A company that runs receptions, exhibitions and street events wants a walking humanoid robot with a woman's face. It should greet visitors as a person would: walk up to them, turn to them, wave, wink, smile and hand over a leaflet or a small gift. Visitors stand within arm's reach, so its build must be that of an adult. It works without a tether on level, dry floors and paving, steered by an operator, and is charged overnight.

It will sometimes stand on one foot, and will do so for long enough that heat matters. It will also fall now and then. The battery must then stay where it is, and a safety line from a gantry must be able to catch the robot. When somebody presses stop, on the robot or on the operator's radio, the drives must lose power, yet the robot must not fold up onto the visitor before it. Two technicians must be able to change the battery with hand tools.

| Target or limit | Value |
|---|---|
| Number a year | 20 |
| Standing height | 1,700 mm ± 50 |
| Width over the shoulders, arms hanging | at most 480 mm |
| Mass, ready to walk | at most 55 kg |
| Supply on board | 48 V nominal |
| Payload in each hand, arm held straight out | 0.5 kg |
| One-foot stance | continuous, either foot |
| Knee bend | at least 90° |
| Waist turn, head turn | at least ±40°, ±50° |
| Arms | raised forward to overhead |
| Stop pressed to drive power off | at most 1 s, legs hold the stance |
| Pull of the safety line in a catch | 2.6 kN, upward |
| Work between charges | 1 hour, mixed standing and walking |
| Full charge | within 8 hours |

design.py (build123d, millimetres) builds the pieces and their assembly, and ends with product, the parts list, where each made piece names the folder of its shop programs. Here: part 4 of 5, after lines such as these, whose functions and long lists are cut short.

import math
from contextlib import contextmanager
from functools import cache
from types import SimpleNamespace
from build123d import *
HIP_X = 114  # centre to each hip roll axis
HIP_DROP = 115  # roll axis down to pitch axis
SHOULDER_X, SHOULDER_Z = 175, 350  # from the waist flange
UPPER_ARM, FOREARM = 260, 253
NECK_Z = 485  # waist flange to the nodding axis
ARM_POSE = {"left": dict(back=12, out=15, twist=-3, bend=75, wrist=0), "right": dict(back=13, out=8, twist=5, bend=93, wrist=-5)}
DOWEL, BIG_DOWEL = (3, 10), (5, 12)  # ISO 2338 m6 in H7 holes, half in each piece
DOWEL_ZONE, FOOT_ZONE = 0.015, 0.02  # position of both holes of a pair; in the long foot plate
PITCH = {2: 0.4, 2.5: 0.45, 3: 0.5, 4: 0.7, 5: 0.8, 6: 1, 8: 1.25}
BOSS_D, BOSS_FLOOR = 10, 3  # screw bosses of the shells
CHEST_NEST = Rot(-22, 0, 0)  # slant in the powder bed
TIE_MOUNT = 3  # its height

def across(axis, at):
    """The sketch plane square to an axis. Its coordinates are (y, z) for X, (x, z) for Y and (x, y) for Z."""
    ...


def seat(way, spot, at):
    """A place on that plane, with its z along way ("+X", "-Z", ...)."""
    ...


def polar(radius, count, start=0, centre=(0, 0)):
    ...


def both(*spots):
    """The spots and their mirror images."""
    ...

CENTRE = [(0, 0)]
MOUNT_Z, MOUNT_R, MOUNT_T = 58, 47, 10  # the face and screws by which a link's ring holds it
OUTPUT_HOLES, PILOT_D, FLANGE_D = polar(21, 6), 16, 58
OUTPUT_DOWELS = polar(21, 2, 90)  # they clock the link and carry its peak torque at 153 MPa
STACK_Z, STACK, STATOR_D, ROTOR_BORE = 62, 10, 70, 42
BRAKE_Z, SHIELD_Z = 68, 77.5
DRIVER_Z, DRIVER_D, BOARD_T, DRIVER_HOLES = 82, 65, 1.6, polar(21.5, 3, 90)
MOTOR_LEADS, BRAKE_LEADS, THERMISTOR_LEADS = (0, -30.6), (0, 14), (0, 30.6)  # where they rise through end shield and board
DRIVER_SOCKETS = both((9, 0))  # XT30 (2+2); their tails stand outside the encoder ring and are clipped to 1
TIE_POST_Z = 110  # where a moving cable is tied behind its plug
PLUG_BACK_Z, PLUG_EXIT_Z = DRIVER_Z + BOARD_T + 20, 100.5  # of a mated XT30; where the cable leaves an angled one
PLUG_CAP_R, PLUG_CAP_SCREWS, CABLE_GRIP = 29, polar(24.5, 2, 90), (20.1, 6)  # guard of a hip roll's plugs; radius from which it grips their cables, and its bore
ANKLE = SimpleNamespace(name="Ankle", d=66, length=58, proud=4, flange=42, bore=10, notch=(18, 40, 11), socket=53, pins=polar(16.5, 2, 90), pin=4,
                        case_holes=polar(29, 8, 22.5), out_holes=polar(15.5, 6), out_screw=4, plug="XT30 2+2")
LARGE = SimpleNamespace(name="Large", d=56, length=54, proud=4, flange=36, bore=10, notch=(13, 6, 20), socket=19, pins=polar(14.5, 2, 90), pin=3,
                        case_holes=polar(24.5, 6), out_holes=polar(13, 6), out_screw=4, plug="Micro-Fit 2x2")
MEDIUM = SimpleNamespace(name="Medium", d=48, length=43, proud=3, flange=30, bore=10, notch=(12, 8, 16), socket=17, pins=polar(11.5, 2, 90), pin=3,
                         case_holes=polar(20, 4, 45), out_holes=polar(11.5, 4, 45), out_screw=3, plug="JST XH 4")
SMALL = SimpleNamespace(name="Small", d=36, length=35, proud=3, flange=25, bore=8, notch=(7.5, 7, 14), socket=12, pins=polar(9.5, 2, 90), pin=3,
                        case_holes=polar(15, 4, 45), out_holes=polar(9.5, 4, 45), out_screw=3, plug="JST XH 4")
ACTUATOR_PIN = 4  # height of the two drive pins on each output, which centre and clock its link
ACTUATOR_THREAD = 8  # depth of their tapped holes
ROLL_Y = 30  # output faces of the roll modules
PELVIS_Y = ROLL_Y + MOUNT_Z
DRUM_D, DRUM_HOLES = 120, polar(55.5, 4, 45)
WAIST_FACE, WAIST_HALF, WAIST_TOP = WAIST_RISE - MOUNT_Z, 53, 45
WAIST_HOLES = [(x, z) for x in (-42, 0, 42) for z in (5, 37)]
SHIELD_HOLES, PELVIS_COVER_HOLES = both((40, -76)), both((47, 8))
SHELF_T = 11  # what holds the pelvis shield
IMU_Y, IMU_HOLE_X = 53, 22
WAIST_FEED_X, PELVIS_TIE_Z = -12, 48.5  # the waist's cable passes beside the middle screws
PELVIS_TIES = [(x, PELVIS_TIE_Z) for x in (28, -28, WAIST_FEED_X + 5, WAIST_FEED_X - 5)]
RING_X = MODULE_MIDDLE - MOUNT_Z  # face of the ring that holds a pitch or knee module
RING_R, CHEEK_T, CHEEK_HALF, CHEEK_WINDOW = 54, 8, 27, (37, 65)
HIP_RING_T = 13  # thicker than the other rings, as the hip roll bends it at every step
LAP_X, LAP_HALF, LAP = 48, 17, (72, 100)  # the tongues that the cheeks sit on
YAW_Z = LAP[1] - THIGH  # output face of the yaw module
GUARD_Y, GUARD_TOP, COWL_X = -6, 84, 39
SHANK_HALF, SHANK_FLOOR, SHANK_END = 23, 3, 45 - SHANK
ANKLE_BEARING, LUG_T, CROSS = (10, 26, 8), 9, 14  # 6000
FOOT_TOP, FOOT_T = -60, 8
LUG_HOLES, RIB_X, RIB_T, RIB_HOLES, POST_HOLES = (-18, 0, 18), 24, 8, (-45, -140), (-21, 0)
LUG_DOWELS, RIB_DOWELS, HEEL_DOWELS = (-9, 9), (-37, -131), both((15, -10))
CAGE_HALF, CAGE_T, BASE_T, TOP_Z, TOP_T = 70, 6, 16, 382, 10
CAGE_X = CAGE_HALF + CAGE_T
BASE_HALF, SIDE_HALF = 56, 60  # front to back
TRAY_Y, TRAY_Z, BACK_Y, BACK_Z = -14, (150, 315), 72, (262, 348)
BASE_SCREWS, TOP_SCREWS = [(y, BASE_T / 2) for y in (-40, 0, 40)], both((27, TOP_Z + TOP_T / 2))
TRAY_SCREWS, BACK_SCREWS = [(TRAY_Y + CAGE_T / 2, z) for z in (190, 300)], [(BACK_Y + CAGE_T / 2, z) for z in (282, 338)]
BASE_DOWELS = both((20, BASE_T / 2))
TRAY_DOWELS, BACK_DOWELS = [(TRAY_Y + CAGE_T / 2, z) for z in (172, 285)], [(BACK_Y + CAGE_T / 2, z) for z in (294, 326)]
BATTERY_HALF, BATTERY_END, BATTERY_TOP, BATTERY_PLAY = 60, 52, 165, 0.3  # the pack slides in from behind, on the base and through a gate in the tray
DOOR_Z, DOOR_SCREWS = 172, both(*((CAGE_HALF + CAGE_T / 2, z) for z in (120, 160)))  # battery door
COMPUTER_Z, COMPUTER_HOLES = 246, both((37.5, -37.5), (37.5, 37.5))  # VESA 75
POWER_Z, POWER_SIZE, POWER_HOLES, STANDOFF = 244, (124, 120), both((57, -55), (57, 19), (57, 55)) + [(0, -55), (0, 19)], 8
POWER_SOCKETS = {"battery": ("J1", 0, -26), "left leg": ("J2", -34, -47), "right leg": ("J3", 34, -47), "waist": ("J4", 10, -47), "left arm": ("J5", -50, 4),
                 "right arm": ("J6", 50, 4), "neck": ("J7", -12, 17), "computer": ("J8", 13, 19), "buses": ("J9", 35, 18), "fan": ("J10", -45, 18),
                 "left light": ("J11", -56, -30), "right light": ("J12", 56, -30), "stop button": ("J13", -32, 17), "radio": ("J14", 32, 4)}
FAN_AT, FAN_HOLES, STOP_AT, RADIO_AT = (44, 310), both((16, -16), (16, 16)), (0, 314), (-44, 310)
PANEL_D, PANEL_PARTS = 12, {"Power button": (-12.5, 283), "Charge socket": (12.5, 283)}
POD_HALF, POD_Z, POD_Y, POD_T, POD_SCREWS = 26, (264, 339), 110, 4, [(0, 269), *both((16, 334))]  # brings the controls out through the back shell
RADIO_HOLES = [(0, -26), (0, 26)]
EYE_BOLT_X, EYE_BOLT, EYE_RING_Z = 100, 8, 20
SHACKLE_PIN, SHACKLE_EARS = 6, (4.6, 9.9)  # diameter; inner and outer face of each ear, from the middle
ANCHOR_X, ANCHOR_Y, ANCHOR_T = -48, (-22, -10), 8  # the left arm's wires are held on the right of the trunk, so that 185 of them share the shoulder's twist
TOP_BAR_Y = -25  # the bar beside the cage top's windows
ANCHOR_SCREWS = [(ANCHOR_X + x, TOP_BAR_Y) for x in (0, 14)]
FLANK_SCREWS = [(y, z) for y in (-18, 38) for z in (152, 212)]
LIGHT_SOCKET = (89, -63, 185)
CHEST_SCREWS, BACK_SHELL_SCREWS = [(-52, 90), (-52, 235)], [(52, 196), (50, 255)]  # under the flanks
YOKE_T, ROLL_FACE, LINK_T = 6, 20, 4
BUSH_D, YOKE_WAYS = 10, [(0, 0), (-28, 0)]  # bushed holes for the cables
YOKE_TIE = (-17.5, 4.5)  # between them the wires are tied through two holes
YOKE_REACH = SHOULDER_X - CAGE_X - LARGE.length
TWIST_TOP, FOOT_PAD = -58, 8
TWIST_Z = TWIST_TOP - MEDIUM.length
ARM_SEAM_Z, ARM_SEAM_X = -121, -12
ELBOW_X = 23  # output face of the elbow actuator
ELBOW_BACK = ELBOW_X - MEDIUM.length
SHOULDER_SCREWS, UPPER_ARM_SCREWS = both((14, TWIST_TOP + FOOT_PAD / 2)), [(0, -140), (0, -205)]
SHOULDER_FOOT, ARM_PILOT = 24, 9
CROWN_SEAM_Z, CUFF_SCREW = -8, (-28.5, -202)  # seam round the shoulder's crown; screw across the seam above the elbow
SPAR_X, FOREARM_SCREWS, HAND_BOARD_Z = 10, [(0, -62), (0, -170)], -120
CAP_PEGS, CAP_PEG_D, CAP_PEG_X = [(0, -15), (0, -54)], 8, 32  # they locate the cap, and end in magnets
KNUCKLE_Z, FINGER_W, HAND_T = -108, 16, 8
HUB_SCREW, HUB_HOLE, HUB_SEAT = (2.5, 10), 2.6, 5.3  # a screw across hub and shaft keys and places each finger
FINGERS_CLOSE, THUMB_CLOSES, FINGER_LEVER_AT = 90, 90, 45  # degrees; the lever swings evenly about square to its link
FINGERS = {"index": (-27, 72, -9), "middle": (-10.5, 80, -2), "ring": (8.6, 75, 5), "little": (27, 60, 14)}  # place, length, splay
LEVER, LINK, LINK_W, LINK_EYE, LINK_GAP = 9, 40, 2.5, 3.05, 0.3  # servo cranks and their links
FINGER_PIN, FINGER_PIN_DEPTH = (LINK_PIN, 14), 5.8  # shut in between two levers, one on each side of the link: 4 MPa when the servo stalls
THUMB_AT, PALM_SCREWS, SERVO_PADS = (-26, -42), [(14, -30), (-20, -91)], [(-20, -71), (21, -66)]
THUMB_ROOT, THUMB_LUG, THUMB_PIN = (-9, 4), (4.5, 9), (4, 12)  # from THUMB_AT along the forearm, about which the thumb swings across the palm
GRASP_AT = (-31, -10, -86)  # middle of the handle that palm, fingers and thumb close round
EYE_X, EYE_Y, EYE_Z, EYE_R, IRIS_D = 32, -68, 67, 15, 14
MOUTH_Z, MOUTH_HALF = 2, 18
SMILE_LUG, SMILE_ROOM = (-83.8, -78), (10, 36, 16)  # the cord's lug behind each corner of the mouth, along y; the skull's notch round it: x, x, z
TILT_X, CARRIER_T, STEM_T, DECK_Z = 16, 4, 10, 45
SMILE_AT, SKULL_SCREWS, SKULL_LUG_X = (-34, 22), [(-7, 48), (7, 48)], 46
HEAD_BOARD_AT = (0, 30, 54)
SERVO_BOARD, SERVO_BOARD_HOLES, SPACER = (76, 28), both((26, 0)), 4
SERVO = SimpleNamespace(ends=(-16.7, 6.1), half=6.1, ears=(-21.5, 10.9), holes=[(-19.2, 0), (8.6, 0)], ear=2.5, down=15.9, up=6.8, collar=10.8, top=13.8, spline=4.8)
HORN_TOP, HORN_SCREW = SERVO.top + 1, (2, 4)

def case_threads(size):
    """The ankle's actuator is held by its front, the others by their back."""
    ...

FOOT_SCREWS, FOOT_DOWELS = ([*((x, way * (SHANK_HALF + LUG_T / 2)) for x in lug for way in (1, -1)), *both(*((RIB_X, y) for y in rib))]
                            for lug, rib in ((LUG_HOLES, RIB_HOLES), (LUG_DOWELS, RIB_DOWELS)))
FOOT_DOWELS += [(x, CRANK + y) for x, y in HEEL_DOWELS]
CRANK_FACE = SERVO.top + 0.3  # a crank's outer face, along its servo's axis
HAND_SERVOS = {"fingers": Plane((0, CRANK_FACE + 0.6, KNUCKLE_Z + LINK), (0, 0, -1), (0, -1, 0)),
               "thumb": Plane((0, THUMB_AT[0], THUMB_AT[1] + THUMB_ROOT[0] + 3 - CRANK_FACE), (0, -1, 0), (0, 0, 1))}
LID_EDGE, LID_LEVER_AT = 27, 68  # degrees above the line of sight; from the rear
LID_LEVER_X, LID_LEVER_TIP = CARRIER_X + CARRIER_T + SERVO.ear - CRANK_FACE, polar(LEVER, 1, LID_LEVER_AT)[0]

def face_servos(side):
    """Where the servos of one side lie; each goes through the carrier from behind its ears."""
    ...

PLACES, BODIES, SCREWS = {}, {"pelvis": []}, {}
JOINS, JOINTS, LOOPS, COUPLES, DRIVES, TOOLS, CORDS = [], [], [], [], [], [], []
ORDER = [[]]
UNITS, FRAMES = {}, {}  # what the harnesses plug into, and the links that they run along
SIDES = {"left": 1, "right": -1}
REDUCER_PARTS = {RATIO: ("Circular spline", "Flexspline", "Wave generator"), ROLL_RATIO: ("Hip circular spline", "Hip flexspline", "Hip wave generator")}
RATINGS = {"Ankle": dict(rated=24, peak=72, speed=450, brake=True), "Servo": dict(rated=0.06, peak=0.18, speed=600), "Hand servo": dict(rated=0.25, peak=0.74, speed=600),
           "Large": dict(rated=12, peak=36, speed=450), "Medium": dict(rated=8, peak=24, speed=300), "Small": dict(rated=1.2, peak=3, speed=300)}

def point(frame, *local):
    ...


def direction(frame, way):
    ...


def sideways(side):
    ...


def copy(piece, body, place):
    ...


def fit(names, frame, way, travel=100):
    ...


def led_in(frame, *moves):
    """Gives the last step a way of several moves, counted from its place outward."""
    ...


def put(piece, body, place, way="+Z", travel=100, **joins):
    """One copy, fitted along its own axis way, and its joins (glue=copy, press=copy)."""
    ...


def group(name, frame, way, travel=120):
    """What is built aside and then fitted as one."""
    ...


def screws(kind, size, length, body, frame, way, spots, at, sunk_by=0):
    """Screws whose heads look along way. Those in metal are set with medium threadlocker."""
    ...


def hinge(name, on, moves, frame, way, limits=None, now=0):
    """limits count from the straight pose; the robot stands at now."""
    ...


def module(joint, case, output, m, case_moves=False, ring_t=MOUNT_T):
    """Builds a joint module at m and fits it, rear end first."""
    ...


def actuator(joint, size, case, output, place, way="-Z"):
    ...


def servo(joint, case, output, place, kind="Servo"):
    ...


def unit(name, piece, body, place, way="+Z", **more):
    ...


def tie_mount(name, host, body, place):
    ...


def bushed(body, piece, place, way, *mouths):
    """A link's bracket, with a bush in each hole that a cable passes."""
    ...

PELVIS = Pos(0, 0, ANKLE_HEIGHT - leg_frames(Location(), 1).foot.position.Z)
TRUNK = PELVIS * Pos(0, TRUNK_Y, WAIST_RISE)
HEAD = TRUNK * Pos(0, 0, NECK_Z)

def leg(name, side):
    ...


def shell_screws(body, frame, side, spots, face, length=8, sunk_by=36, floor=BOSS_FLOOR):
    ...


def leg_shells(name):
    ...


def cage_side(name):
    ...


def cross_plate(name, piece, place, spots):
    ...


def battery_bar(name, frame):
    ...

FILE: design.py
def cage():
    """Each cross plate goes onto the left side by its dowels or tenon and is screwed at once; the right side closes the frame."""
    t = "trunk"
    cross_plate("base", "Cage base", TRUNK, BASE_DOWELS)
    screws("ISO4762", 5, 20, t, TRUNK, "+Z", OUTPUT_HOLES, MOUNT_T)
    cage_side("left")
    with group("electronics", TRUNK, "-X"):
        face = TRAY_Y + CAGE_T
        cross_plate("tray", "Tray", TRUNK * seat("-Y", (0, 0), face), TRAY_DOWELS)
        unit("computer", "Computer", t, TRUNK * seat("-Y", (0, COMPUTER_Z), TRAY_Y))
        screws("ISO7380", 4, 12, t, TRUNK, "+Y", [(x, COMPUTER_Z + z) for x, z in COMPUTER_HOLES], face)
        board_on_spacers("power board", "Power board", t, TRUNK * Plane((0, face, POWER_Z), (-1, 0, 0), (0, 1, 0)).location, POWER_HOLES, "Long spacer", STANDOFF, 14)
    screws("ISO4762", 3, 12, t, TRUNK, "+X", TRAY_SCREWS, CAGE_X)
    with group("neck base", TRUNK, "-X"):
        unit("top", "Cage top", t, TRUNK * Pos(0, 0, TOP_Z))
        place = TRUNK * seat("-Z", (0, 0), TOP_Z + TOP_T + SMALL.length)
        actuator("neck pan", SMALL, t, "neck", place)
        screws("ISO4762", 3, 16, t, place, "+Z", SMALL.case_holes, SMALL.length + TOP_T)
        for name, side in SIDES.items():
            place = TRUNK * Rot(0, 0, 90 - 90 * side)
            unit(name + " anchor", "Cable anchor", t, place, "-Z")
            screws("TAPPING", 2.9, 16, t, place, "+Z", ANCHOR_SCREWS, TOP_Z + TOP_T)
    screws("ISO7380", 4, 16, t, TRUNK, "+X", TOP_SCREWS, CAGE_X)
    with group("stop panel", TRUNK, "-X"):
        cross_plate("back plate", "Back plate", TRUNK * seat("-Y", (0, 0), BACK_Y + CAGE_T), BACK_DOWELS)
        with group("controls", TRUNK, "+Y"):
            put("Control pod", t, TRUNK)
            unit("stop button", "Stop button", t, TRUNK * seat("+Y", STOP_AT, POD_Y))
            put("Stop nut", t, TRUNK * seat("-Y", STOP_AT, POD_Y - POD_T))
            for piece, spot in PANEL_PARTS.items():
                unit(piece, piece, t, TRUNK * seat("+Y", spot, POD_Y))
                put(piece + " nut", t, TRUNK * seat("-Y", spot, POD_Y - POD_T))
        screws("TAPPING", 2.9, 16, t, TRUNK, "-Y", POD_SCREWS, BACK_Y)
        for label, piece, spot, holes, thick, length in (("fan", "Fan", FAN_AT, FAN_HOLES, 10, 16), ("radio", "Stop receiver", RADIO_AT, RADIO_HOLES, 3, 8)):
            unit(label, piece, t, TRUNK * seat("-Y", spot, BACK_Y))
            screws("ISO7380", 3, length, t, UNITS[label].place, "+Z", holes, thick)
    screws("ISO4762", 3, 12, t, TRUNK, "+X", BACK_SCREWS, CAGE_X)
    cage_side("right")
    screws("ISO4762", 3, 12, t, TRUNK, "-X", TRAY_SCREWS + BACK_SCREWS, -CAGE_X)
    screws("ISO7380", 4, 16, t, TRUNK, "-X", TOP_SCREWS, -CAGE_X)
    tie_mount("waist", "right side", t, TRUNK * seat("+Y", (-CAGE_HALF - 2, 92), SIDE_HALF) * Rot(0, 0, 90))
    battery_bar("front", TRUNK * Rot(0, 0, 180))
    unit("battery", "Battery", t, TRUNK, "+Y", travel=170)
    battery_bar("rear", TRUNK)


def board_on_spacers(name, piece, body, face, holes, spacer, high, length):
    fit([copy(spacer, body, face * Pos(*spot)) for spot in holes], face, "+Z", 30)
    unit(name, piece, body, face * Pos(0, 0, high))
    screws("ISO7380", 3, length, body, face, "+Z", holes, high + BOARD_T)


def push_link(joint, frame, follower, crank, arm):
    """The link that keeps the follower's lever parallel to a servo's arm, which lies at crank. Gives the place of its eye at that lever."""
    wheel, link, tip = joint + " crank", joint + " link", crank * Pos(LEVER, 0, CRANK_FACE + LINK_GAP)
    main = next(j for j in JOINTS if j["name"] == joint)
    axis = Vector(direction(crank, "+Z"))
    reach = Vector(main["at"]) - crank.position
    place = Plane(tip.position, reach - axis * reach.dot(axis), axis).location
    put("Servo link", link, place, travel=3)
    put("Link pin", wheel, place, travel=6.5, glue=arm)
    JOINTS.append({"name": wheel, "type": "hinge", "on": frame, "moves": wheel, "at": point(crank, 0, 0, SERVO.up), "axis": main["axis"]})
    JOINTS.append({"name": link, "type": "hinge", "on": wheel, "moves": link, "at": point(place, 0, 0, 0), "axis": main["axis"]})
    LOOPS.append({"between": [link, follower], "at": point(place, LINK, 0, 0), "axis": main["axis"]})
    return place * Pos(LINK, 0, 0)


def horned_servo(joint, body, mover, place, horn):
    _, output = servo(joint, body, mover, place, "Hand servo")
    arm = put("Servo horn", mover, horn, press=output)
    screws("ISO4762", *HORN_SCREW, mover, horn, "+Z", CENTRE, HORN_TOP)
    return arm


def hand(name, side, h):
    """The right arm's frames are the left one's turned half round, so its hand is mirrored in y.
    The thumb swings across the palm and the fingers close against it; 0.5 kg at 40 from the knuckles asks 0.2 N m of their servo."""
    body, fingers, thumb, title = name + " hand", name + " fingers", name + " thumb", name.title()
    places = {key: h * Plane(*((v.X, side * v.Y, v.Z) for v in (p.origin, p.x_dir, p.z_dir))).location for key, p in HAND_SERVOS.items()}
    knuckles, root, crank = h * Pos(0, 0, KNUCKLE_Z), h * Pos(0, side * THUMB_AT[0], THUMB_AT[1]), places["fingers"] * Rot(0, 0, side * (90 + FINGER_LEVER_AT))
    hinge(fingers, body, fingers, knuckles, "+Y", (0, FINGERS_CLOSE))
    hinge(thumb, body, thumb, root, (0, 0, -side), (0, THUMB_CLOSES))
    frame = unit(body, f"{title} hand frame", body, h, "-Z")
    screws("ISO4762", 3, 12, body, h, "-Z", SMALL.out_holes, -YOKE_T)
    with group(fingers + " servo", h, "+X", 40):
        arm = horned_servo(fingers, body, fingers + " crank", places["fingers"], crank)
        eye = push_link(fingers, body, fingers, crank, arm)
    hubs = {key: knuckles * Pos(0, side * y, 0) for key, (y, *_) in FINGERS.items()}
    put(f"{title} ring finger", fingers, hubs["ring"], "-Z")
    put("Finger pin", fingers, eye * Pos(0, 0, (LINK_W - FINGER_PIN[1]) / 2), travel=10)
    put(f"{title} middle finger", fingers, hubs["middle"])
    led_in(h, (0, -side * 6.5, 0), (0, 0, -100))
    for key in ("index", "little"):
        put(f"{title} {key} finger", fingers, hubs[key], "-X")
    put("Knuckle shaft", fingers, knuckles * Rot(90 - 90 * side, 0, 0), "+Y")
    screws("ISO7380", *HUB_SCREW, fingers, knuckles, "-X", [(side * y, 0) for y, *_ in FINGERS.values()], -HUB_SEAT)
    with group(thumb + " servo", h, "+X", 40):
        horned_servo(thumb, body, thumb, places["thumb"], places["thumb"])
        put(f"{title} thumb", thumb, root)
    unit(thumb + " pin", "Thumb pin", body, root * Pos(0, 0, THUMB_LUG[1] + 2 - THUMB_PIN[1]), travel=14, press=frame)
    TOOLS.append({"on": frame, "at": point(h, GRASP_AT[0], side * GRASP_AT[1], GRASP_AT[2]), "payload_kg": 0.5})


def arm_frames(name, side):
    pose = ARM_POSE[name]
    base = TRUNK * Pos(side * SHOULDER_X, 0, SHOULDER_Z) * Rot(0, 0, 90 - 90 * side) * Rot(side * pose["back"], 0, 0)
    shoulder = base * Rot(0, -pose["out"], 0)
    upper = shoulder * Rot(0, 0, side * pose["twist"])
    fore = upper * Pos(0, 0, -UPPER_ARM) * Rot(-side * pose["bend"], 0, 0)
    return SimpleNamespace(yoke=base, shoulder=shoulder, upper=upper, fore=fore, hand=fore * Pos(0, 0, -FOREARM) * Rot(0, 0, side * pose["wrist"]))


def clock(joint, place):
    """Sets an actuator's output flange to the link that it carries."""
    size, number = UNITS[joint].size, int(UNITS[joint].copy.rpartition("-")[2])
    PLACES[f"{size.name} actuator output"][number - 1] = place


def arm(name, side):
    f = FRAMES[name + " arm"] = arm_frames(name, side)
    pose, (base, shoulder, upper, fore) = ARM_POSE[name], (f"{name} {link}" for link in ("shoulder yoke", "shoulder", "upper arm", "forearm"))
    hinge(name + " shoulder pitch", "trunk", base, f.yoke * Pos(-YOKE_REACH, 0, 0), (-side, 0, 0), (-90, 180), -pose["back"])
    hinge(name + " shoulder roll", base, shoulder, f.yoke, "-Y", (0, 100), pose["out"])
    hinge(name + " arm twist", shoulder, upper, f.shoulder * Pos(0, 0, TWIST_Z), (0, 0, side), (-90, 90), pose["twist"])
    hinge(name + " elbow", upper, fore, f.fore, (-side, 0, 0), (0, 110), pose["bend"])
    hinge(name + " wrist", fore, name + " hand", f.hand, (0, 0, side), (-90, 90), pose["wrist"])
    roll, twist, elbow = seat("-Y", (0, 0), ROLL_FACE), Pos(0, 0, TWIST_Z) * Rot(0, 0, 90), seat("-X", (0, 0), ELBOW_X)
    bushed(base, "Shoulder yoke", f.yoke, "+X", seat("+X", (0, 0), YOKE_T - YOKE_REACH), *(seat("+Y", spot, ROLL_FACE + YOKE_T) for spot in YOKE_WAYS))
    screws("ISO10642", 4, 12, base, f.yoke, "+X", LARGE.out_holes, YOKE_T - YOKE_REACH)
    with group(shoulder, f.shoulder, "-Y"):
        unit(shoulder, "Shoulder link", shoulder, f.shoulder)
        tie_mount(shoulder, shoulder, shoulder, f.shoulder * seat("-Y", (0, -27), ROLL_FACE - MEDIUM.length - LINK_T))
        actuator(name + " arm twist", MEDIUM, shoulder, upper, f.shoulder * twist)
        screws("ISO4762", 3, 14, shoulder, f.shoulder, "+Z", MEDIUM.case_holes, TWIST_TOP + FOOT_PAD)
        actuator(name + " shoulder roll", MEDIUM, shoulder, base, f.shoulder * roll)
        screws("ISO10642", 3, 10, shoulder, f.shoulder * roll, "+Z", MEDIUM.case_holes, MEDIUM.length + LINK_T)
    screws("ISO10642", 3, 12, base, f.yoke, "+Y", MEDIUM.out_holes, ROLL_FACE + YOKE_T)
    bushed(upper, "Elbow link", f.upper, "-Z", seat("-Z", (0, 0), TWIST_Z - FOOT_PAD))
    screws("ISO4762", 3, 14, upper, f.upper, "-Z", MEDIUM.out_holes, TWIST_Z - FOOT_PAD)
    place = f.upper * Pos(0, 0, -UPPER_ARM) * elbow
    actuator(name + " elbow", MEDIUM, upper, fore, place)
    screws("ISO10642", 3, 12, upper, place, "+Z", MEDIUM.case_holes, MEDIUM.length + YOKE_T)
    tie_mount(upper, upper, upper, f.upper * Plane((ELBOW_BACK - YOKE_T, 0, 3 - UPPER_ARM), (0, -side, 0), (-1, 0, 0)).location)
    with group(fore, f.fore, "+X"):
        unit(fore, "Forearm spar", fore, f.fore)
        place = f.fore * Pos(0, 0, -FOREARM) * Rot(0, 0, 90)
        actuator(name + " wrist", SMALL, fore, name + " hand", place)
        screws("ISO4762", 3, 14, fore, place, "+Z", SMALL.case_holes, SMALL.length + FOOT_PAD)
        board_on_spacers(name + " hand board", "Servo board", fore, f.fore * Plane((SPAR_X, 0, HAND_BOARD_Z), (0, 0, -1), (-1, 0, 0)).location, SERVO_BOARD_HOLES, "Short spacer", SPACER, 10)
    screws("ISO7380", 3, 12, fore, f.fore, "+X", MEDIUM.out_holes, ELBOW_X + YOKE_T)
    hand(name, side, f.hand)
    for joint, place in (("shoulder pitch", f.yoke * seat("-X", (0, 0), -YOKE_REACH)), ("shoulder roll", f.yoke * roll), ("arm twist", f.upper * twist),
                         ("elbow", f.fore * elbow), ("wrist", f.hand)):
        clock(f"{name} {joint}", place)


def arm_shells(name, side):
    f, title = FRAMES[name + " arm"], name.title()
    for x, half, cover in ((-1, "inner", "palm"), (1, "outer", "hand back")):
        shell = put(f"{half.title()} shoulder shell", name + " shoulder", f.shoulder, sideways(x))
        if x < 0:
            led_in(f.shoulder, (-16, 0, 0), (0, 0, -50), (0, side * 200, 0))
        shell_screws(name + " shoulder", f.shoulder, x, SHOULDER_SCREWS, x * SHOULDER_FOOT, sunk_by=8)
        put(f"{title} {half} arm shell", name + " upper arm", f.upper, sideways(x), 40)
        put(f"{title} {half} forearm", name + " forearm", f.fore, sideways(x), 40)
        put(f"{title} {cover}", name + " hand", f.hand, sideways(x), 40)
    screws("TAPPING", 2.9, 16, name + " upper arm", f.upper, "-X", UPPER_ARM_SCREWS, ELBOW_BACK - YOKE_T - BOSS_FLOOR)
    screws("TAPPING", 2.2, 9.5, name + " upper arm", f.upper, "-X", [(side * CUFF_SCREW[0], CUFF_SCREW[1])], ARM_SEAM_X - BOSS_FLOOR)
    screws("TAPPING", 2.9, 16, name + " forearm", f.fore, "-X", FOREARM_SCREWS, SPAR_X - BOSS_FLOOR, 40)
    screws("TAPPING", 2.9, 19, name + " hand", f.hand, "-X", [(side * y, z) for y, z in PALM_SCREWS], -HAND_T / 2 - BOSS_FLOOR)
    keepers = [put("Cap magnet", name + " shoulder", f.shoulder * seat("-X", spot, CAP_PEG_X), "-Z", 15, glue=shell) for spot in CAP_PEGS]
    with group(name + " shoulder cap", f.shoulder, "+X"):
        cap = put("Shoulder cap", name + " shoulder", f.shoulder)
        for spot, keeper in zip(CAP_PEGS, keepers):
            put("Cap magnet", name + " shoulder", f.shoulder * seat("+X", spot, CAP_PEG_X), "-Z", 15, glue=cap, magnet=keeper)


def face_mechanism():
    carrier = unit("carrier", "Face carrier", "head", HEAD)
    lids = {}
    for name, side in SIDES.items():
        eye = HEAD * Pos(side * EYE_X, EYE_Y, EYE_Z)
        hinge(name + " eye", "head", name + " eye", eye, "+Z", (-25, 25))
        hinge(name + " eyelid", "head", name + " eyelid", HEAD * Pos(side * LID_LEVER_X, EYE_Y, EYE_Z), "+X", (0, 44))
        with group(name + " lid", HEAD, "+Z"):
            lids[name] = put(f"{name.title()} eyelid", name + " eyelid", eye)
            put("Eyelash", name + " eyelid", eye, "-Z", glue=lids[name])
    put("Lid pin", "head", HEAD * seat("+X", (EYE_Y, EYE_Z), -15), glue=carrier)
    for name, side in SIDES.items():
        eye, places, outputs = HEAD * Pos(side * EYE_X, EYE_Y, EYE_Z), {key: HEAD * plane.location for key, plane in face_servos(side).items()}, {}
        with group(name + " eyeball", HEAD, "+Y"):
            ball = put("Eyeball", name + " eye", eye)
            put("Iris", name + " eye", eye, "-Y", glue=ball)
        led_in(HEAD, (0, 10, 0), (side * 40, 18, 0))
        for key, mover in (("eye", name + " eye"), ("eyelid", name + " eyelid crank"), ("smile", name + " smile")):
            _, outputs[key] = servo(f"{name} {key}", "head", mover, places[key])
            screws("TAPPING", 2.2, 6.5, "head", places[key], "-Z", SERVO.holes, 0)
        JOINS.append([ball, outputs["eye"], "press"])
        lever = Vector(0, *polar(1, 1, LID_LEVER_AT)[0])
        crank = Plane(places["eyelid"].position, lever, (-side, 0, 0)).location
        arm = put("Servo crank", name + " eyelid crank", crank, press=outputs["eyelid"])
        led_in(crank, (0, 0, 3.2), (30, 0, 0))
        put("Link pin", name + " eyelid", push_link(name + " eyelid", "head", name + " eyelid", crank, arm), travel=6.5, glue=lids[name])
        crank = places["smile"] * Rot(0, 0, 180)
        put("Servo crank", name + " smile", crank, travel=4, press=outputs["smile"])
        hinge(name + " smile", "head", name + " smile", crank * Pos(0, 0, SERVO.up), (0, 0, -side), (0, 35))
        # A nylon cord draws the corner of the mouth 5 back, into the skull's notch; the skin is drawn at rest
        CORDS.append({"d": 0.5, "finish": "white plastic", "through": [[name + " smile", point(crank, LEVER, 0, CRANK_FACE - 1.5), [0, -1, 0]],
                                                                       ["head", point(HEAD, side * MOUTH_HALF, SMILE_LUG[1], MOUTH_Z), [0, -1, 0]]]})


def head():
    tilt, yoke_place = seat("-X", (0, 0), TILT_X), HEAD * Plane((0, 0, 0), (0, 0, 1), (0, 1, 0)).location
    reach = NECK_Z - TOP_Z - TOP_T - SMALL.length
    hinge("neck pan", "trunk", "neck", HEAD * Pos(0, 0, -reach), "+Z", (-60, 60))
    hinge("neck tilt", "neck", "head", HEAD, "+X", (-25, 25))
    bushed("neck", "Neck yoke", yoke_place, "+X", seat("+X", (0, 0), YOKE_T - reach))
    screws("ISO10642", 3, 12, "neck", yoke_place, "+X", SMALL.out_holes, YOKE_T - reach)
    with group("face mechanism", HEAD, "+Z"):
        face_mechanism()
        actuator("neck tilt", SMALL, "head", "neck", HEAD * tilt)
        screws("ISO7380", 3, 16, "head", HEAD * tilt, "+Z", SMALL.case_holes, SMALL.length + STEM_T)
        place = HEAD * Pos(*HEAD_BOARD_AT)
        unit("head board", "Servo board", "head", place)
        screws("TAPPING", 2.9, 9.5, "head", place, "+Z", SERVO_BOARD_HOLES, BOARD_T)
    led_in(HEAD, (-ACTUATOR_PIN - 1, 0, 0), (0, 0, 120))
    clock("neck tilt", HEAD * tilt * Rot(0, 0, 90))
    screws("ISO10642", 3, 12, "neck", yoke_place, "+Y", SMALL.out_holes, TILT_X + YOKE_T)


def trunk_shells():
    t = "trunk"
    for name in SIDES:
        place = UNITS[name + " hip roll"].place
        unit(name + " plug cap", "Plug cap", "pelvis", place)
        screws("TAPPING", 2.9, 9.5, "pelvis", place, "+Z", PLUG_CAP_SCREWS, PLUG_EXIT_Z + BOSS_FLOOR)
    put("Pelvis shield", "pelvis", PELVIS, "-Y")
    screws("ISO7380", 4, 20, "pelvis", PELVIS, "-Z", SHIELD_HOLES, WAIST_FACE - MOUNT_T - SHELF_T, 120)
    unit("chest", "Chest shell", t, TRUNK * CHEST_NEST.inverse())
    led_in(TRUNK, (0, -140, 0))
    put("Back shell", t, TRUNK, "+Y", 140)
    put("Battery door", t, TRUNK, "+Y", 140)
    screws("ISO7380", 3, 10, t, TRUNK, "+Y", DOOR_SCREWS, SIDE_HALF + BOSS_FLOOR, 40)
    for name, side in SIDES.items():
        shell_screws(t, TRUNK, side, CHEST_SCREWS + BACK_SHELL_SCREWS, side * CAGE_X)
        with group(name + " flank", TRUNK, sideways(side), 20):
            flank = put(f"{name.title()} flank", t, TRUNK)
            unit(name + " light", f"{name.title()} light strip", t, TRUNK, sideways(side), glue=flank)
        shell_screws(t, TRUNK, side, FLANK_SCREWS, side * CAGE_X)


def dress():
    t = "trunk"
    eye = TRUNK * Pos(EYE_BOLT_X, 0, TOP_Z + TOP_T) * Rot(0, 0, 55)
    bolt = put("Eye bolt", t, eye)
    shackle = eye * Pos(0, 0, EYE_RING_Z) * Rot(0, 16, 0) * Pos(6.9, 0, 0)
    put("Shackle", t, shackle)
    put("Shackle pin", t, shackle * seat("-Y", (0, 0), -SHACKLE_EARS[1]), travel=30, linked=bolt)
    wrap = copy("Neck wrap", t, TRUNK)
    ORDER[-1].append({"put": [wrap], "in_place": "wound"})
    JOINS.append([wrap, UNITS["chest"].copy, "glue"])  # hook-and-loop tape
    front, back = put("Skull front", "head", HEAD, "-Y"), put("Skull back", "head", HEAD, "+Y")
    for side in (1, -1):
        screws("TAPPING", 2.9, 9.5, "head", HEAD, sideways(side), SKULL_SCREWS, side * (SKULL_LUG_X + BOSS_FLOOR))
    put("Face skin", "head", HEAD, "-Y", snap=front)
    put("Wig", "head", HEAD, travel=220, glue=back)  # wig tape, which peels off


def lay_out():
    unit("pelvis plate", "Pelvis plate", "pelvis", PELVIS)
    unit("waist bracket", "Waist bracket", "pelvis", PELVIS, "-Y")
    screws("ISO4762", 5, 20, "pelvis", PELVIS, "+Y", WAIST_HOLES, PELVIS_Y + MOUNT_T)
    unit("imu", "Inertial unit", "pelvis", PELVIS * Pos(0, IMU_Y, WAIST_FACE))
    screws("ISO7380", 3, 10, "pelvis", PELVIS, "+Z", both((IMU_HOLE_X, IMU_Y)), WAIST_FACE + 3)
    hinge("waist", "pelvis", "trunk", TRUNK, "+Z", (-45, 45))
    module("waist", "pelvis", "trunk", TRUNK * seat("-Z", (0, 0), 0))
    for name, side in SIDES.items():
        leg(name, side)
    put("Pelvis cover", "pelvis", PELVIS)
    screws("TAPPING", 2.9, 19, "pelvis", PELVIS, "-Z", PELVIS_COVER_HOLES, WAIST_FACE - MOUNT_T)
    cage()
    head()
    trunk_shells()
    for name, side in SIDES.items():
        leg_shells(name)
        arm(name, side)
        arm_shells(name, side)
    dress()


# ================================================================ Wiring
HARNESSES = []
BUS = ("+48V", "GND", "CANH", "CANL")
CAN_PAIR = {"kind": "2x0.14 twisted pair flex robot cable", "d": 2.2}
TORSION_PAIR = {"kind": "2x0.08 twisted pair PTFE flex robot cable", "d": 1.4}  # bears 1280 degrees a metre
TO_POST, CAGE_DONE = TIE_POST_Z - PLUG_BACK_Z, "@rear battery bar"
LEG_AMPS, ANKLE_AMPS = 13, 4  # a whole leg; one ankle actuator at its rated point

BRANCHES = {"left leg": ("LL", 1), "right leg": ("RL", 2), "waist": ("W", 3), "left arm": ("LA", 3), "right arm": ("RA", 4), "neck": ("N", 4)}  # fuse, bus


def on_board(name, ref):
    return {"board": UNITS[name].copy, "ref": ref, "keyed": "label"}


def outlet(name):
    return on_board("power board", POWER_SOCKETS[name][0])


def end_on(name, by, frame, at, out, row, **more):
    return {"on": UNITS[name].copy, "by": by, "at": point(frame, *at), "out": direction(frame, out), "row": direction(frame, row), **more}


def socket(joint, frame, way, **more):
    """Of a drive's two bus sockets, the one that lies toward way."""
    drive, toward = UNITS[joint], Vector(direction(frame, way))
    if hasattr(drive, "board"):
        return {"board": drive.board, "ref": "J1" if toward.dot(Vector(direction(drive.place, "+X"))) > 0 else "J2"}
    size, way = drive.size, math.copysign(1, toward.dot(Vector(direction(drive.place, "+Y"))))
    if size is ANKLE:
        return end_on(joint, size.plug, drive.place, (0, way * size.notch[0], size.socket), (0, way, 0), "+X", **more)
    return end_on(joint, size.plug, drive.place, (0, way * size.socket, size.length - size.notch[2]), "+Z", "+X", **more)


def tie(name, frame, at, along):
    return {"tie": UNITS[name].copy, "at": point(frame, *at), "along": direction(frame, along)}


def on_post(joint, frame, way, along):
    """The tie behind that plug of a module; along is "+Z" for a cable that leaves it."""
    x = math.copysign(DRIVER_SOCKETS[0][0], Vector(direction(frame, way)).dot(Vector(direction(UNITS[joint].place, "+X"))))
    return tie(joint + " post", UNITS[joint].place, (x, 0, TIE_POST_Z), along)


def under_cap(name, way, along):
    """Where a hip roll's plug cap clamps the cable that lies toward way."""
    place = UNITS[name + " plug cap"].place
    x = math.copysign((CABLE_GRIP[0] + PLUG_CAP_R) / 2, Vector(direction(PELVIS, way)).dot(Vector(direction(place, "+X"))))
    return {"by": UNITS[name + " plug cap"].copy, "at": point(place, x, 0, PLUG_EXIT_Z), "along": direction(PELVIS, along)}


def on_mount(name, above, along, **more):
    return {**tie(name + " mount", UNITS[name + " mount"].place, (0, 0, TIE_MOUNT + above), along), **more}


def tape(name, frame, at, along):
    return {"by": "tape", "on": UNITS[name].copy, "at": point(frame, *at), "along": direction(frame, along)}


def via(frame, *spots, x=1, y=1):
    return [point(frame, x * u, y * v, w) for u, v, w in spots]


def harness(name, after, first, way, second, wires, cover=None, pair=None):
    """One run between two ends. way: free lengths, points and holds; wires: net, size and colour, amps, pin by pin.
    Under a braid, or with a pair named, the last two are the CAN pair, twisted on their own."""
    holds = {f"hold {k}": item for k, item in enumerate(way) if isinstance(item, dict)}
    run = ["a", *(f"hold {k}" if isinstance(item, dict) else item for k, item in enumerate(way)), "b"]
    pins, pair = list(enumerate(wires, 1)), CAN_PAIR if cover == "braid" else pair
    single, paired = (pins[:-2], pins[-2:]) if pair else (pins, [])
    cores = [[net, str(pin), str(pin), size.split()[-1], amps] for pin, (net, size, amps) in paired]
    HARNESSES.append({"name": name.capitalize(), "after": after, "ends": {"a": first, "b": second}, "holds": holds, "runs": [{"via": run, "cover": cover} if cover else run],
                      "wires": [[net, f"a.{pin}", f"b.{pin}", size, amps] for pin, (net, size, amps) in single],
                      "cables": [{**pair, "from": "a", "to": "b", "cores": cores}] if pair else []})


def bus(gauge, amps, branch=None):
    """Supply and CAN pair of a limb's daisy chain."""
    nets, signal = BUS, 24 if gauge < 22 else 28
    if branch:
        fuse, number = BRANCHES[branch]
        nets = [f"{a}>{b}" if a != b else a for a, b in zip((f"48V_{fuse}", "GND", f"H{number}", f"L{number}"), BUS)]
    sizes = (f"AWG{gauge} silicone red", f"AWG{gauge} silicone black", f"AWG{signal} silicone yellow", f"AWG{signal} silicone green")
    return list(zip(nets, sizes, (amps, amps, 0.05, 0.05)))


def servo_lead(joint, after, board, channel, way, frame, at, out, row, **plug):
    wires = [("GND", "AWG28 silicone brown", 0.6), ("+8V4", "AWG28 silicone red", 0.6), (f"PWM{channel}", "AWG28 silicone orange", 0.01)]
    harness(joint + " lead", after, {**on_board(board, f"J{channel + 2}"), **plug}, way, end_on(joint, "lead", frame, at, out, row), wires)


def wire_module(joint):
    """The leads of motor, thermistor and brake bend over onto their pads on top of the driver board."""
    m = UNITS[joint]
    for label, host, ref, root, out, row, length, wires in (
            ("motor", m.stator, "J3", (*MOTOR_LEADS, STACK_Z + STACK + 4.5), (0, -1, 0.5), "+X", 11.5, [(net, "AWG20 PTFE black", 7.2) for net in "UVW"]),
            ("thermistor", m.stator, "J5", (*THERMISTOR_LEADS, STACK_Z + STACK + 4.5), (0, 1, 0.5), "+X", 11, [(net, "AWG28 PTFE white", 0.001) for net in ("WINDING", "GND")]),
            ("brake", m.brake, "J4", (*BRAKE_LEADS, SHIELD_Z), (-1, 0, 0.5), "+Y", 10, [(net, "AWG26 PTFE blue", 0.1) for net in ("+48V", "BRAKE")])):
        lead = {"on": host, "by": "lead", "at": point(m.place, *root), "out": direction(m.place, "+Z"), "row": direction(m.place, row)}
        harness(f"{joint} {label}", m.board, lead, [length], {"board": m.board, "ref": ref, "out": direction(m.place, out)}, wires)


def wire_leg(name, side):
    f, out, inward, x = FRAMES[name + " leg"], sideways(side), sideways(-side), side * PELVIS_TIES[0][0]
    roll, pitch, yaw, knee, upper, lower, plug = (f"{name} {what}" for what in ("hip roll", "hip pitch", "hip yaw", "knee", "outer ankle drive", "inner ankle drive", "hip plug"))
    done = UNITS[plug].copy
    plug_ends = [end_on(plug, "solder", UNITS[plug].place, (way * 11, 0, 3), sideways(way), "+Y", pitch=3.5) for way in (side, -side)]
    harness(name + " leg feed", CAGE_DONE, outlet(name + " leg"),
            [72, *via(TRUNK, (48, 50, 199), x=side), tie(name + " side", TRUNK, (side * (CAGE_HALF - 3), 62, 178), (-side, 0, -6)),
             265, *via(TRUNK, (40, 68, 90), (8, 88, 14), x=side), tie("pelvis plate", PELVIS, (x, PELVIS_Y + 5, 56.2), out),
             116, *via(PELVIS, (54, 108, 54), (62, 124, 12), x=side), under_cap(name, inward, out), 13],
            {**socket(roll, PELVIS, inward), "exit": direction(PELVIS, inward)}, bus(16, LEG_AMPS, name + " leg"), "braid")
    harness(name + " hip loop", done, {**socket(roll, PELVIS, out), "exit": direction(PELVIS, out)},
            [13, under_cap(name, out, out),
             105, *via(PELVIS, (168, 122, 0), (179, 98, 0), x=side), tie(name + " drum", PELVIS, (side * (HIP_X + DRUM_D / 2 + 3.5), ROLL_Y + 27.5, 0), "-Y"),
             110, *via(PELVIS, (192, 22, -4), (186, -6, -24), x=side), tie(name + " guard", f.hip, (side * (COWL_X + 6), GUARD_Y, GUARD_TOP + 3.2), inward), 16], plug_ends[0], bus(16, LEG_AMPS), "braid")
    harness(name + " hip link", done, plug_ends[1],
            [65, *via(f.hip, (-20, -3, 82), x=side), tape(name + " hip", f.hip, (side * (RING_X - HIP_RING_T - 3), 14, 54), "-Z"),
             115, *via(f.hip, (-40, 22, 38), (-64, 19, 32), (-80, 10, 14), x=side)], socket(pitch, f.hip, "+Y"), bus(16, LEG_AMPS), "braid")
    harness(name + " thigh link", done, socket(pitch, f.hip, "-Y"),
            [TO_POST, on_post(pitch, f.hip, "-Y", "+Z"), 95, *via(f.thigh, (-88, -8, -22), (-68, -6, -51), x=side), on_mount(name + " thigh", 3.3, out), 51],
            socket(yaw, f.thigh, inward), bus(16, LEG_AMPS), "braid")
    harness(name + " knee loop", done, socket(yaw, f.thigh, out),
            [150, *via(f.thigh, (10, -22, -59), (24, -54, -82), (20, -64, -114), x=side), tie(name + " yaw ring", f.thigh, (0, -RING_R - 11.2, YAW_Z + MOUNT_Z + 5), inward),
             235, *via(f.thigh, (-30, -58, -135), (-44, -42, -178), (-66, -22, -215), (-88, 2, -262), x=side), on_post(knee, f.shank, "+Y", "-Z"), TO_POST], socket(knee, f.shank, "+Y"), bus(16, LEG_AMPS), "braid")
    harness(name + " shank link", done, socket(knee, f.shank, "-Y"),
            [170, *via(f.shank, (-81, -7, -20), (-52, -4, -52), (-30, 0, -90), x=side), tie(name + " shank", f.shank, (-side * (SHANK_HALF + 3.2), 0, -134), "-Z"),
             95], socket(upper, f.shank, "+Z"), bus(16, 2 * ANKLE_AMPS), "braid")
    harness(name + " ankle link", done, socket(upper, f.shank, "-Z"), [80, *via(f.shank, (-15, 0, -293), (15, 0, -293), x=side)],
            socket(lower, f.shank, "+Z"), bus(16, ANKLE_AMPS), "twisted")


def wire_arm(name, side):
    f, board = FRAMES[name + " arm"], name + " hand board"
    pitch, roll, twist, elbow, wrist = (f"{name} {what}" for what in ("shoulder pitch", "shoulder roll", "arm twist", "elbow", "wrist"))
    done = UNITS[name + " thumb pin"].copy
    harness(name + " arm feed", CAGE_DONE, outlet(name + " arm"), [145, *via(TRUNK, (50, 36, 265), (46, 24, 310), (60, 1, 330), x=side)], socket(pitch, TRUNK, "-Z"),
            bus(22, 2, name + " arm"), "twisted")
    # Loose wires, tied with pitch and roll at mid-travel: 135 degrees each way on 185 are 730 a metre, 50 on 55 are 910
    anchor, (outer, inner) = UNITS[name + " anchor"].place, ANCHOR_Y
    harness(name + " shoulder link", CAGE_DONE, socket(pitch, TRUNK, "+Z"),
            [70, *via(anchor, (64, -2, 370), (52, -18, 377)), tie("top", anchor, (36, TOP_BAR_Y, TOP_Z - 1.8), "-X"),
             95, *via(anchor, (-6, -26, 365)), tie(name + " anchor", anchor, (ANCHOR_X, outer - 1.8, SHOULDER_Z), "-X"),
             32, *via(anchor, (ANCHOR_X - 12, (outer + inner) / 2, SHOULDER_Z)), tie(name + " anchor", anchor, (ANCHOR_X, inner + 1.8, SHOULDER_Z), "+X"),
             230, *via(anchor, (CAGE_X, 0, SHOULDER_Z), (128, 0, SHOULDER_Z)), *via(f.yoke, (-31, 8, 0), (-29, 22, 0)),
             {**tie(name + " shoulder yoke", f.yoke, (YOKE_TIE[0], ROLL_FACE + YOKE_T + 2.8, 0), "+X"), "after": done},
             118, *via(f.yoke, (0, 21, 0), (0, -20, 0)), *via(f.shoulder, (-6, -31, -3), (-14, -32, -16)), on_mount(name + " shoulder", 1.8, "+X", after=done),
             85, *via(f.shoulder, (17, -31, -12), (15, -31, 9), (4, -29, 16))],
            socket(roll, f.shoulder, "+Z", fitted_in_place=True, after=done), bus(22, 1.5), pair=TORSION_PAIR)
    harness(name + " twist link", UNITS[twist].copy, socket(twist, f.shoulder, "+X"), [100, *via(f.shoulder, (17, 0, -50), (14, 6, -36), (0, -8, -40), (0, -19, -27))],
            socket(roll, f.shoulder, "-Z"), bus(22, 1.2), "twisted")
    harness(name + " elbow link", UNITS[twist].copy, socket(twist, f.shoulder, "-X"),
            [170, *via(f.shoulder, (-17, 0, -56), (-8, 0, -46), (0, 0, -58), (0, 0, -108)), *via(f.upper, (-10, 10, -140)), tie(name + " upper arm", f.upper, (ELBOW_BACK + 2.2, 9, -172), "-Z"),
             80, *via(f.upper, (-16, 9, -205), (-16, 1, -233))], socket(elbow, f.upper, "+Z", fitted_in_place=True, after=UNITS[elbow].copy), bus(22, 1), "twisted")
    harness(name + " elbow loop", done, socket(elbow, f.upper, "-Z"),
            [60, *via(f.upper, (-27, 2, -UPPER_ARM - 17), (-33, 14, -UPPER_ARM - 8), y=side), on_mount(name + " upper arm", 2.4, "+X"),
             118, *via(f.fore, (-30, -6, -28), (-8, -12, -50), y=side), tie(name + " forearm", f.fore, (SPAR_X + YOKE_T / 2, -side * 10.6, -73), "-Z"),
             85, *via(f.fore, (10, -18, -95), (-8, -18, -102), (-18, -5, -91), y=side)], on_board(board, "J1"), bus(22, 0.5), "braid")
    harness(name + " wrist link", done, on_board(board, "J2"), [90, *via(f.fore, (-15, -3, -158), (-15, -9, -172), (-12, 0, -208))], socket(wrist, f.fore, "-X"), bus(22, 0.4), "twisted")
    down = via(f.fore, (-9, 12, -150), (-4, 10, -175), (0, 0, -210), (0, 0, -FOREARM))
    servo_lead(name + " fingers", done, board, 6, [195, *down, *via(f.hand, (7, 0, -15), (10, 4, -32), (11, 20, -48), y=side)], f.hand, (SERVO.half, side * 26, -55), (1, 0, 1), "+Y",
               fitted_in_place=True)
    servo_lead(name + " thumb", done, board, 5, [200, *down, *via(f.hand, (7, -2, -15), (10, -6, -32), (11, -11, -54), y=side)], f.hand, (SERVO.half, side * -11.5, -65), (1, 0, 1), "+Y",
               fitted_in_place=True)


def wire_head():
    done, board = UNITS["head board"].copy, "head board"
    harness("neck feed", CAGE_DONE, outlet("neck"), [160, *via(TRUNK, (12, 28, 282), (4, 20, 340))], socket("neck pan", TRUNK, "+Y"), bus(22, 0.5, "neck"), "twisted")
    harness("neck link", "@face mechanism", socket("neck pan", TRUNK, "-Y", fitted_in_place=True),
            [150, *via(TRUNK, (0, -14, 384), (0, -7, 374), (0, 0, 386), (0, 0, 428)), *via(HEAD, (-10, 0, -40), (-17, 0, -22))], socket("neck tilt", HEAD, "-Z"), bus(22, 0.4), "twisted")
    harness("head link", done, socket("neck tilt", HEAD, "+Z"), [120, *via(HEAD, (-16, 0, 22), (-10, 4, 47), (-12, 8, 74), (-28, 26, 80))], on_board(board, "J1"), bus(22, 0.2), "twisted")
    for name, side in SIDES.items():
        eye, smile, lid = (4, 5, 6) if side > 0 else (3, 2, 1)
        servo_lead(name + " eye", done, board, eye, [110, *via(HEAD, (4, 6, 68), (5, -30, 47), (6, -58, 33), x=side)], HEAD, (side * (EYE_X + SERVO.ends[0]), EYE_Y, 30), sideways(-side), "+Y")
        servo_lead(name + " smile", done, board, smile, [90, *via(HEAD, (20, 11, 68), (32.5, 2, 47), (35, -20, 38), x=side)], HEAD, (side * 38, SMILE_AT[0], SMILE_AT[1] + SERVO.ends[1]), "+Z", "+Y")
        servo_lead(name + " eyelid", done, board, lid, [50, *via(HEAD, (23, 16, 72), (35, 3, 70), x=side)], HEAD, (side * 38, EYE_Y + LINK - SERVO.ends[0], EYE_Z), "+Y", "+Z")


def wire_trunk():
    done, top = CAGE_DONE, COMPUTER_Z + 54

    def pair(gauge, amps, back="GND", feed="12V_LOW"):
        return [(feed, f"AWG{gauge} silicone red", amps), (back, f"AWG{gauge} silicone black", amps)]

    harness("battery lead", done, outlet("battery"), [170, *via(TRUNK, (0, 68, 208), (0, 88, 150))], end_on("battery", "XT60", TRUNK, (0, BATTERY_END, 110), "+Y", "+X"),
            [("GND", "AWG12 silicone black", 30), ("BAT", "AWG12 silicone red", 30)])
    harness("computer supply", done, outlet("computer"), [145, *via(TRUNK, (-14, 36, 284), (-14, 20, 318), (-14, -14, 330))], end_on("computer", "Micro-Fit 2x1", TRUNK, (-14, -32, top), "+Z", "+X"), pair(20, 2.1, feed="+12V"))
    harness("computer buses", done, outlet("buses"), [140, *via(TRUNK, (-33, 28, 282), (-33, 20, 312), (-33, -14, 326))], end_on("computer", "JST PH 14", TRUNK, (-35, -32, top), "+Z", "-X"),
            [(f"{line}{k}", f"AWG26 silicone {colour}", 0.05) for k in range(1, 5) for line, colour in (("H", "yellow"), ("L", "green"))]
            + [(net, "AWG26 silicone white", 0.01) for net in ("GND", "SEE_STOP", "SEE_RELAY", "SEE_DRIVES", "RUN_A", "ARM")], "twisted")
    harness("fan lead", done, outlet("fan"), [75, *via(TRUNK, (38, 50, 266))], end_on("fan", "lead", TRUNK, (36, BACK_Y - 5, FAN_AT[1] - 20), "-Z", "+X"), pair(26, 0.1, feed="12V_FAN"))
    harness("stop loop", done, outlet("stop button"), [105, *via(TRUNK, (26, 34, 276), (4, 58, 310))], end_on("stop button", "solder", UNITS["stop button"].place, (0, 0, -26), "-Z", "+X", pitch=3),
            [(net, f"AWG24 silicone {colour}", 0.1) for net, colour in (("12V_LOW", "red"), ("LOOP_A", "white"), ("12V_LOW", "red"), ("LOOP_B", "blue"))])
    harness("radio lead", done, outlet("radio"), [80, *via(TRUNK, (-32, 48, 255))], end_on("radio", "lead", TRUNK, (-34, BACK_Y - 12, RADIO_AT[1] - 21), "-Z", "+X"),
            [*pair(26, 0.05), *((net, "AWG26 silicone " + ("white" if net.endswith("A") else "blue"), 0.1) for net in ("LOOP_A", "RUN_A", "LOOP_B", "RUN_B"))])
    for name, side in SIDES.items():
        harness(name + " light lead", done, outlet(name + " light"),
                [80, *via(TRUNK, (58, 26, 204), (73, 24, 186), x=side), tape(name + " side", TRUNK, (side * (CAGE_X + 1.5), -8, 182), "-Y"),
                 110, *via(TRUNK, (88, -22, 168), (96, -12, 182), (86, -35, 190), x=side)],
                end_on(name + " light", "JST PH 2", TRUNK, (side * LIGHT_SOCKET[0], *LIGHT_SOCKET[1:]), (-side, 2, 0), "+Z"), pair(26, 0.1, feed="12V_LIGHT"))
    for piece, plug, wires in (("Power button", "JST XH 2", [("ON", "AWG26 silicone white", 0.01), ("ON_RETURN", "AWG26 silicone blue", 0.01)]),
                               ("Charge socket", "XT30", [("CHARGE", "AWG20 silicone red", 3), ("CHARGE_RETURN", "AWG20 silicone black", 3)])):
        x = PANEL_PARTS[piece][0]
        harness(piece + " lead", done, end_on(piece, "solder", UNITS[piece].place, (0, 0, -18), "-Z", "+X", pitch=5), [180, *via(TRUNK, (x, 66, 280), (x, 62, 250), (1.6 * x, 80, 180))],
                end_on("battery", plug, TRUNK, (1.6 * x, BATTERY_END, 150), "+Y", "+X"), wires, "twisted")
    harness("waist feed", done, outlet("waist"),
            [162, *via(TRUNK, (-26, 52, 194), (-46, 72, 165), (-60, 72, 122)), on_mount("waist", 2.6, "+X"),
             222, *via(TRUNK, (-48, 72, 54), (WAIST_FEED_X, 108, 26)), tie("pelvis plate", PELVIS, (WAIST_FEED_X, PELVIS_Y + MOUNT_T + 2.8, PELVIS_TIE_Z), "-Z"),
             218, *via(PELVIS, (WAIST_FEED_X, 104, 10), (WAIST_FEED_X, 92, -24), (-8, 40, -40), (-6, -10, -58))], socket("waist", PELVIS, "-X"), bus(20, 6, "waist"), "braid")
    harness("inertial unit lead", done, socket("waist", PELVIS, "+X"), [108, *via(PELVIS, (5, -14, -52), (4, 15, -32)), tape("waist bracket", PELVIS, (6, 30, WAIST_FACE - MOUNT_T - 2.8), (1, 1, 0)),
             72, *via(PELVIS, (30, 44, -6), (36, 46, 8))],
            end_on("imu", "lead", UNITS["imu"].place, (17, -7, 9), "+X", "+Y"), bus(20, 0.05), "braid")


def wire_up():
    for joint in [name for name, drive in UNITS.items() if hasattr(drive, "stator")]:
        wire_module(joint)
    wire_trunk()
    wire_head()
    for name, side in SIDES.items():
        wire_leg(name, side)
        wire_arm(name, side)


# ================================================================ Parts list
def made(material, finish, *names):
    return {name: {"folder": name.lower().replace(" ", "_"), "material": material, "finish": finish} for name in names}


def handed(*names):
    return [f"{side} {name}" for name in names for side in ("Left", "Right")]


def bought(name, material, finish, grams, **more):
    return {"bought": name, "material": material, "finish": finish, "grams": grams, **more}


def threads(size, spots, start, end, axis="Z", male=False):
    ends = lambda spot, at: list(across(axis, at).from_local_coords(tuple(spot)))
    return [{"male": male, "d": size, "pitch": PITCH.get(size, 1), "from": ends(spot, start), "to": ends(spot, end)} for spot in spots]


def dowel_fits(axis, spots, at, zone=DOWEL_ZONE):
    return {"features": [{"at": list(across(axis, at).from_local_coords(spot)), "size": "H7", "position": zone} for spot in spots]}


def tolerances():
    deep = DOWEL[1] / 4
    return {**{name: dowel_fits("Z", OUTPUT_DOWELS, deep) for name in ("Output hub", "Cage base", "Hip cheek", "Knee cheek")},
            **{f"{side} hip bracket": dowel_fits("Y", [(u, HIP_DROP + v) for u, v in OUTPUT_DOWELS], ROLL_Y - deep) for side in ("Left", "Right")},
            "Knee bridge": dowel_fits("Z", OUTPUT_DOWELS, LAP[1] - deep),
            "Ankle lug": dowel_fits("Y", [(x, LUG_T / 2) for x in LUG_DOWELS], FOOT_TOP + deep),
            "Heel bracket": dowel_fits("Z", HEEL_DOWELS, FOOT_TOP + deep),
            "Foot plate": dowel_fits("Z", [(x, y) for x, y in FOOT_DOWELS if abs(x) != RIB_X], FOOT_TOP - deep, FOOT_ZONE)}  # the ribs have slots


def bearing_pieces(kind, name, outer, inner):
    return {f"{kind} bearing {which}": bought(name, "bearing steel", "ground steel", grams) for which, grams in (("outer", outer), ("inner", inner))}


def actuator_pieces(size, ratio, grams):
    rating = RATINGS[size.name]
    name = f"hollow-shaft planetary joint actuator {size.d} x {size.length}, 48 V, {ratio} to 1, {rating['rated']} N m, with CAN driver{', holding brake' * ('brake' in rating)} and two encoders"
    case = threads(3, size.case_holes, *case_threads(size))
    return {f"{size.name} actuator case": bought(name, "aluminium", BLACK, round(0.85 * grams), threads=case),
            f"{size.name} actuator output": bought(name, "steel", "steel", round(0.15 * grams), threads=threads(size.out_screw, size.out_holes, 0, ACTUATOR_THREAD + 1))}


def reducer_pieces(ratio, rated):
    name, (spline, flexspline, generator) = f"strain wave reducer kit, size 25, {ratio} to 1, {rated} N m rated, cup bore 20, keyed hub 11", REDUCER_PARTS[ratio]
    return {spline: bought(name, "cast iron", "grey steel", 210), flexspline: bought(name, "alloy steel", "bright steel", 84),
            generator: bought(name, "bearing steel", "bright steel", 126)}


def panel_pieces(piece, name):
    return {piece: bought(name, "brass", "nickel", 8, threads=threads(PANEL_D, CENTRE, 0, -12, male=True)),
            piece + " nut": bought(name, "brass", "nickel", 1.5, threads=threads(PANEL_D, CENTRE, 0, 3))}


def screw_pieces():
    pieces = {}
    for piece, (kind, size, length, label) in SCREWS.items():
        pieces[piece] = {"bought": f"{kind} {label}", "finish": "steel" if kind == "ISO7380" else "blackened steel"}
        if kind == "LOW":
            pieces[piece] = bought(f"small low head socket screw {label}", "steel", "blackened steel", 1.2, threads=threads(size, CENTRE, 0, -length, male=True))
    return pieces


BLACK, WHITE, BLUE, SILVER, FLESH = "#17181a anodised aluminium", "#f1f2f4 paint", "#17509e paint", "#c9ccd2 paint", "#ecd2c2 plastic"
MOTOR = "frameless servo motor kit 70 x 10, 18 slots, 48 V 7.2 A, 0.75 N m, with a 10k thermistor in its winding"
BRAKE = "slim spring-applied brake 38 x 9, 0.8 N m, square drive 11, 24 V 4 W, released by over-excitation at 48 V"  # 64 N m at the joint
MICRO_SERVO = "digital micro servo 23 x 12, 8.4 V, metal gears, 0.18 N m, with JST PH lead"
HAND_SERVO = "coreless micro servo 23 x 12, 8.4 V, steel gears, ball bearings, 0.74 N m, with JST PH lead"
BALL_JOINT = "ball joint rod end M8 with stud, tilts 25 degrees, 12 kN"
SHACKLE = "load-rated steel D shackle, bow 5, screw pin 6, 330 kg"
STOP = "mushroom emergency stop switch M16, 2 NC, 30 V 2 A, for panels to 8 mm"
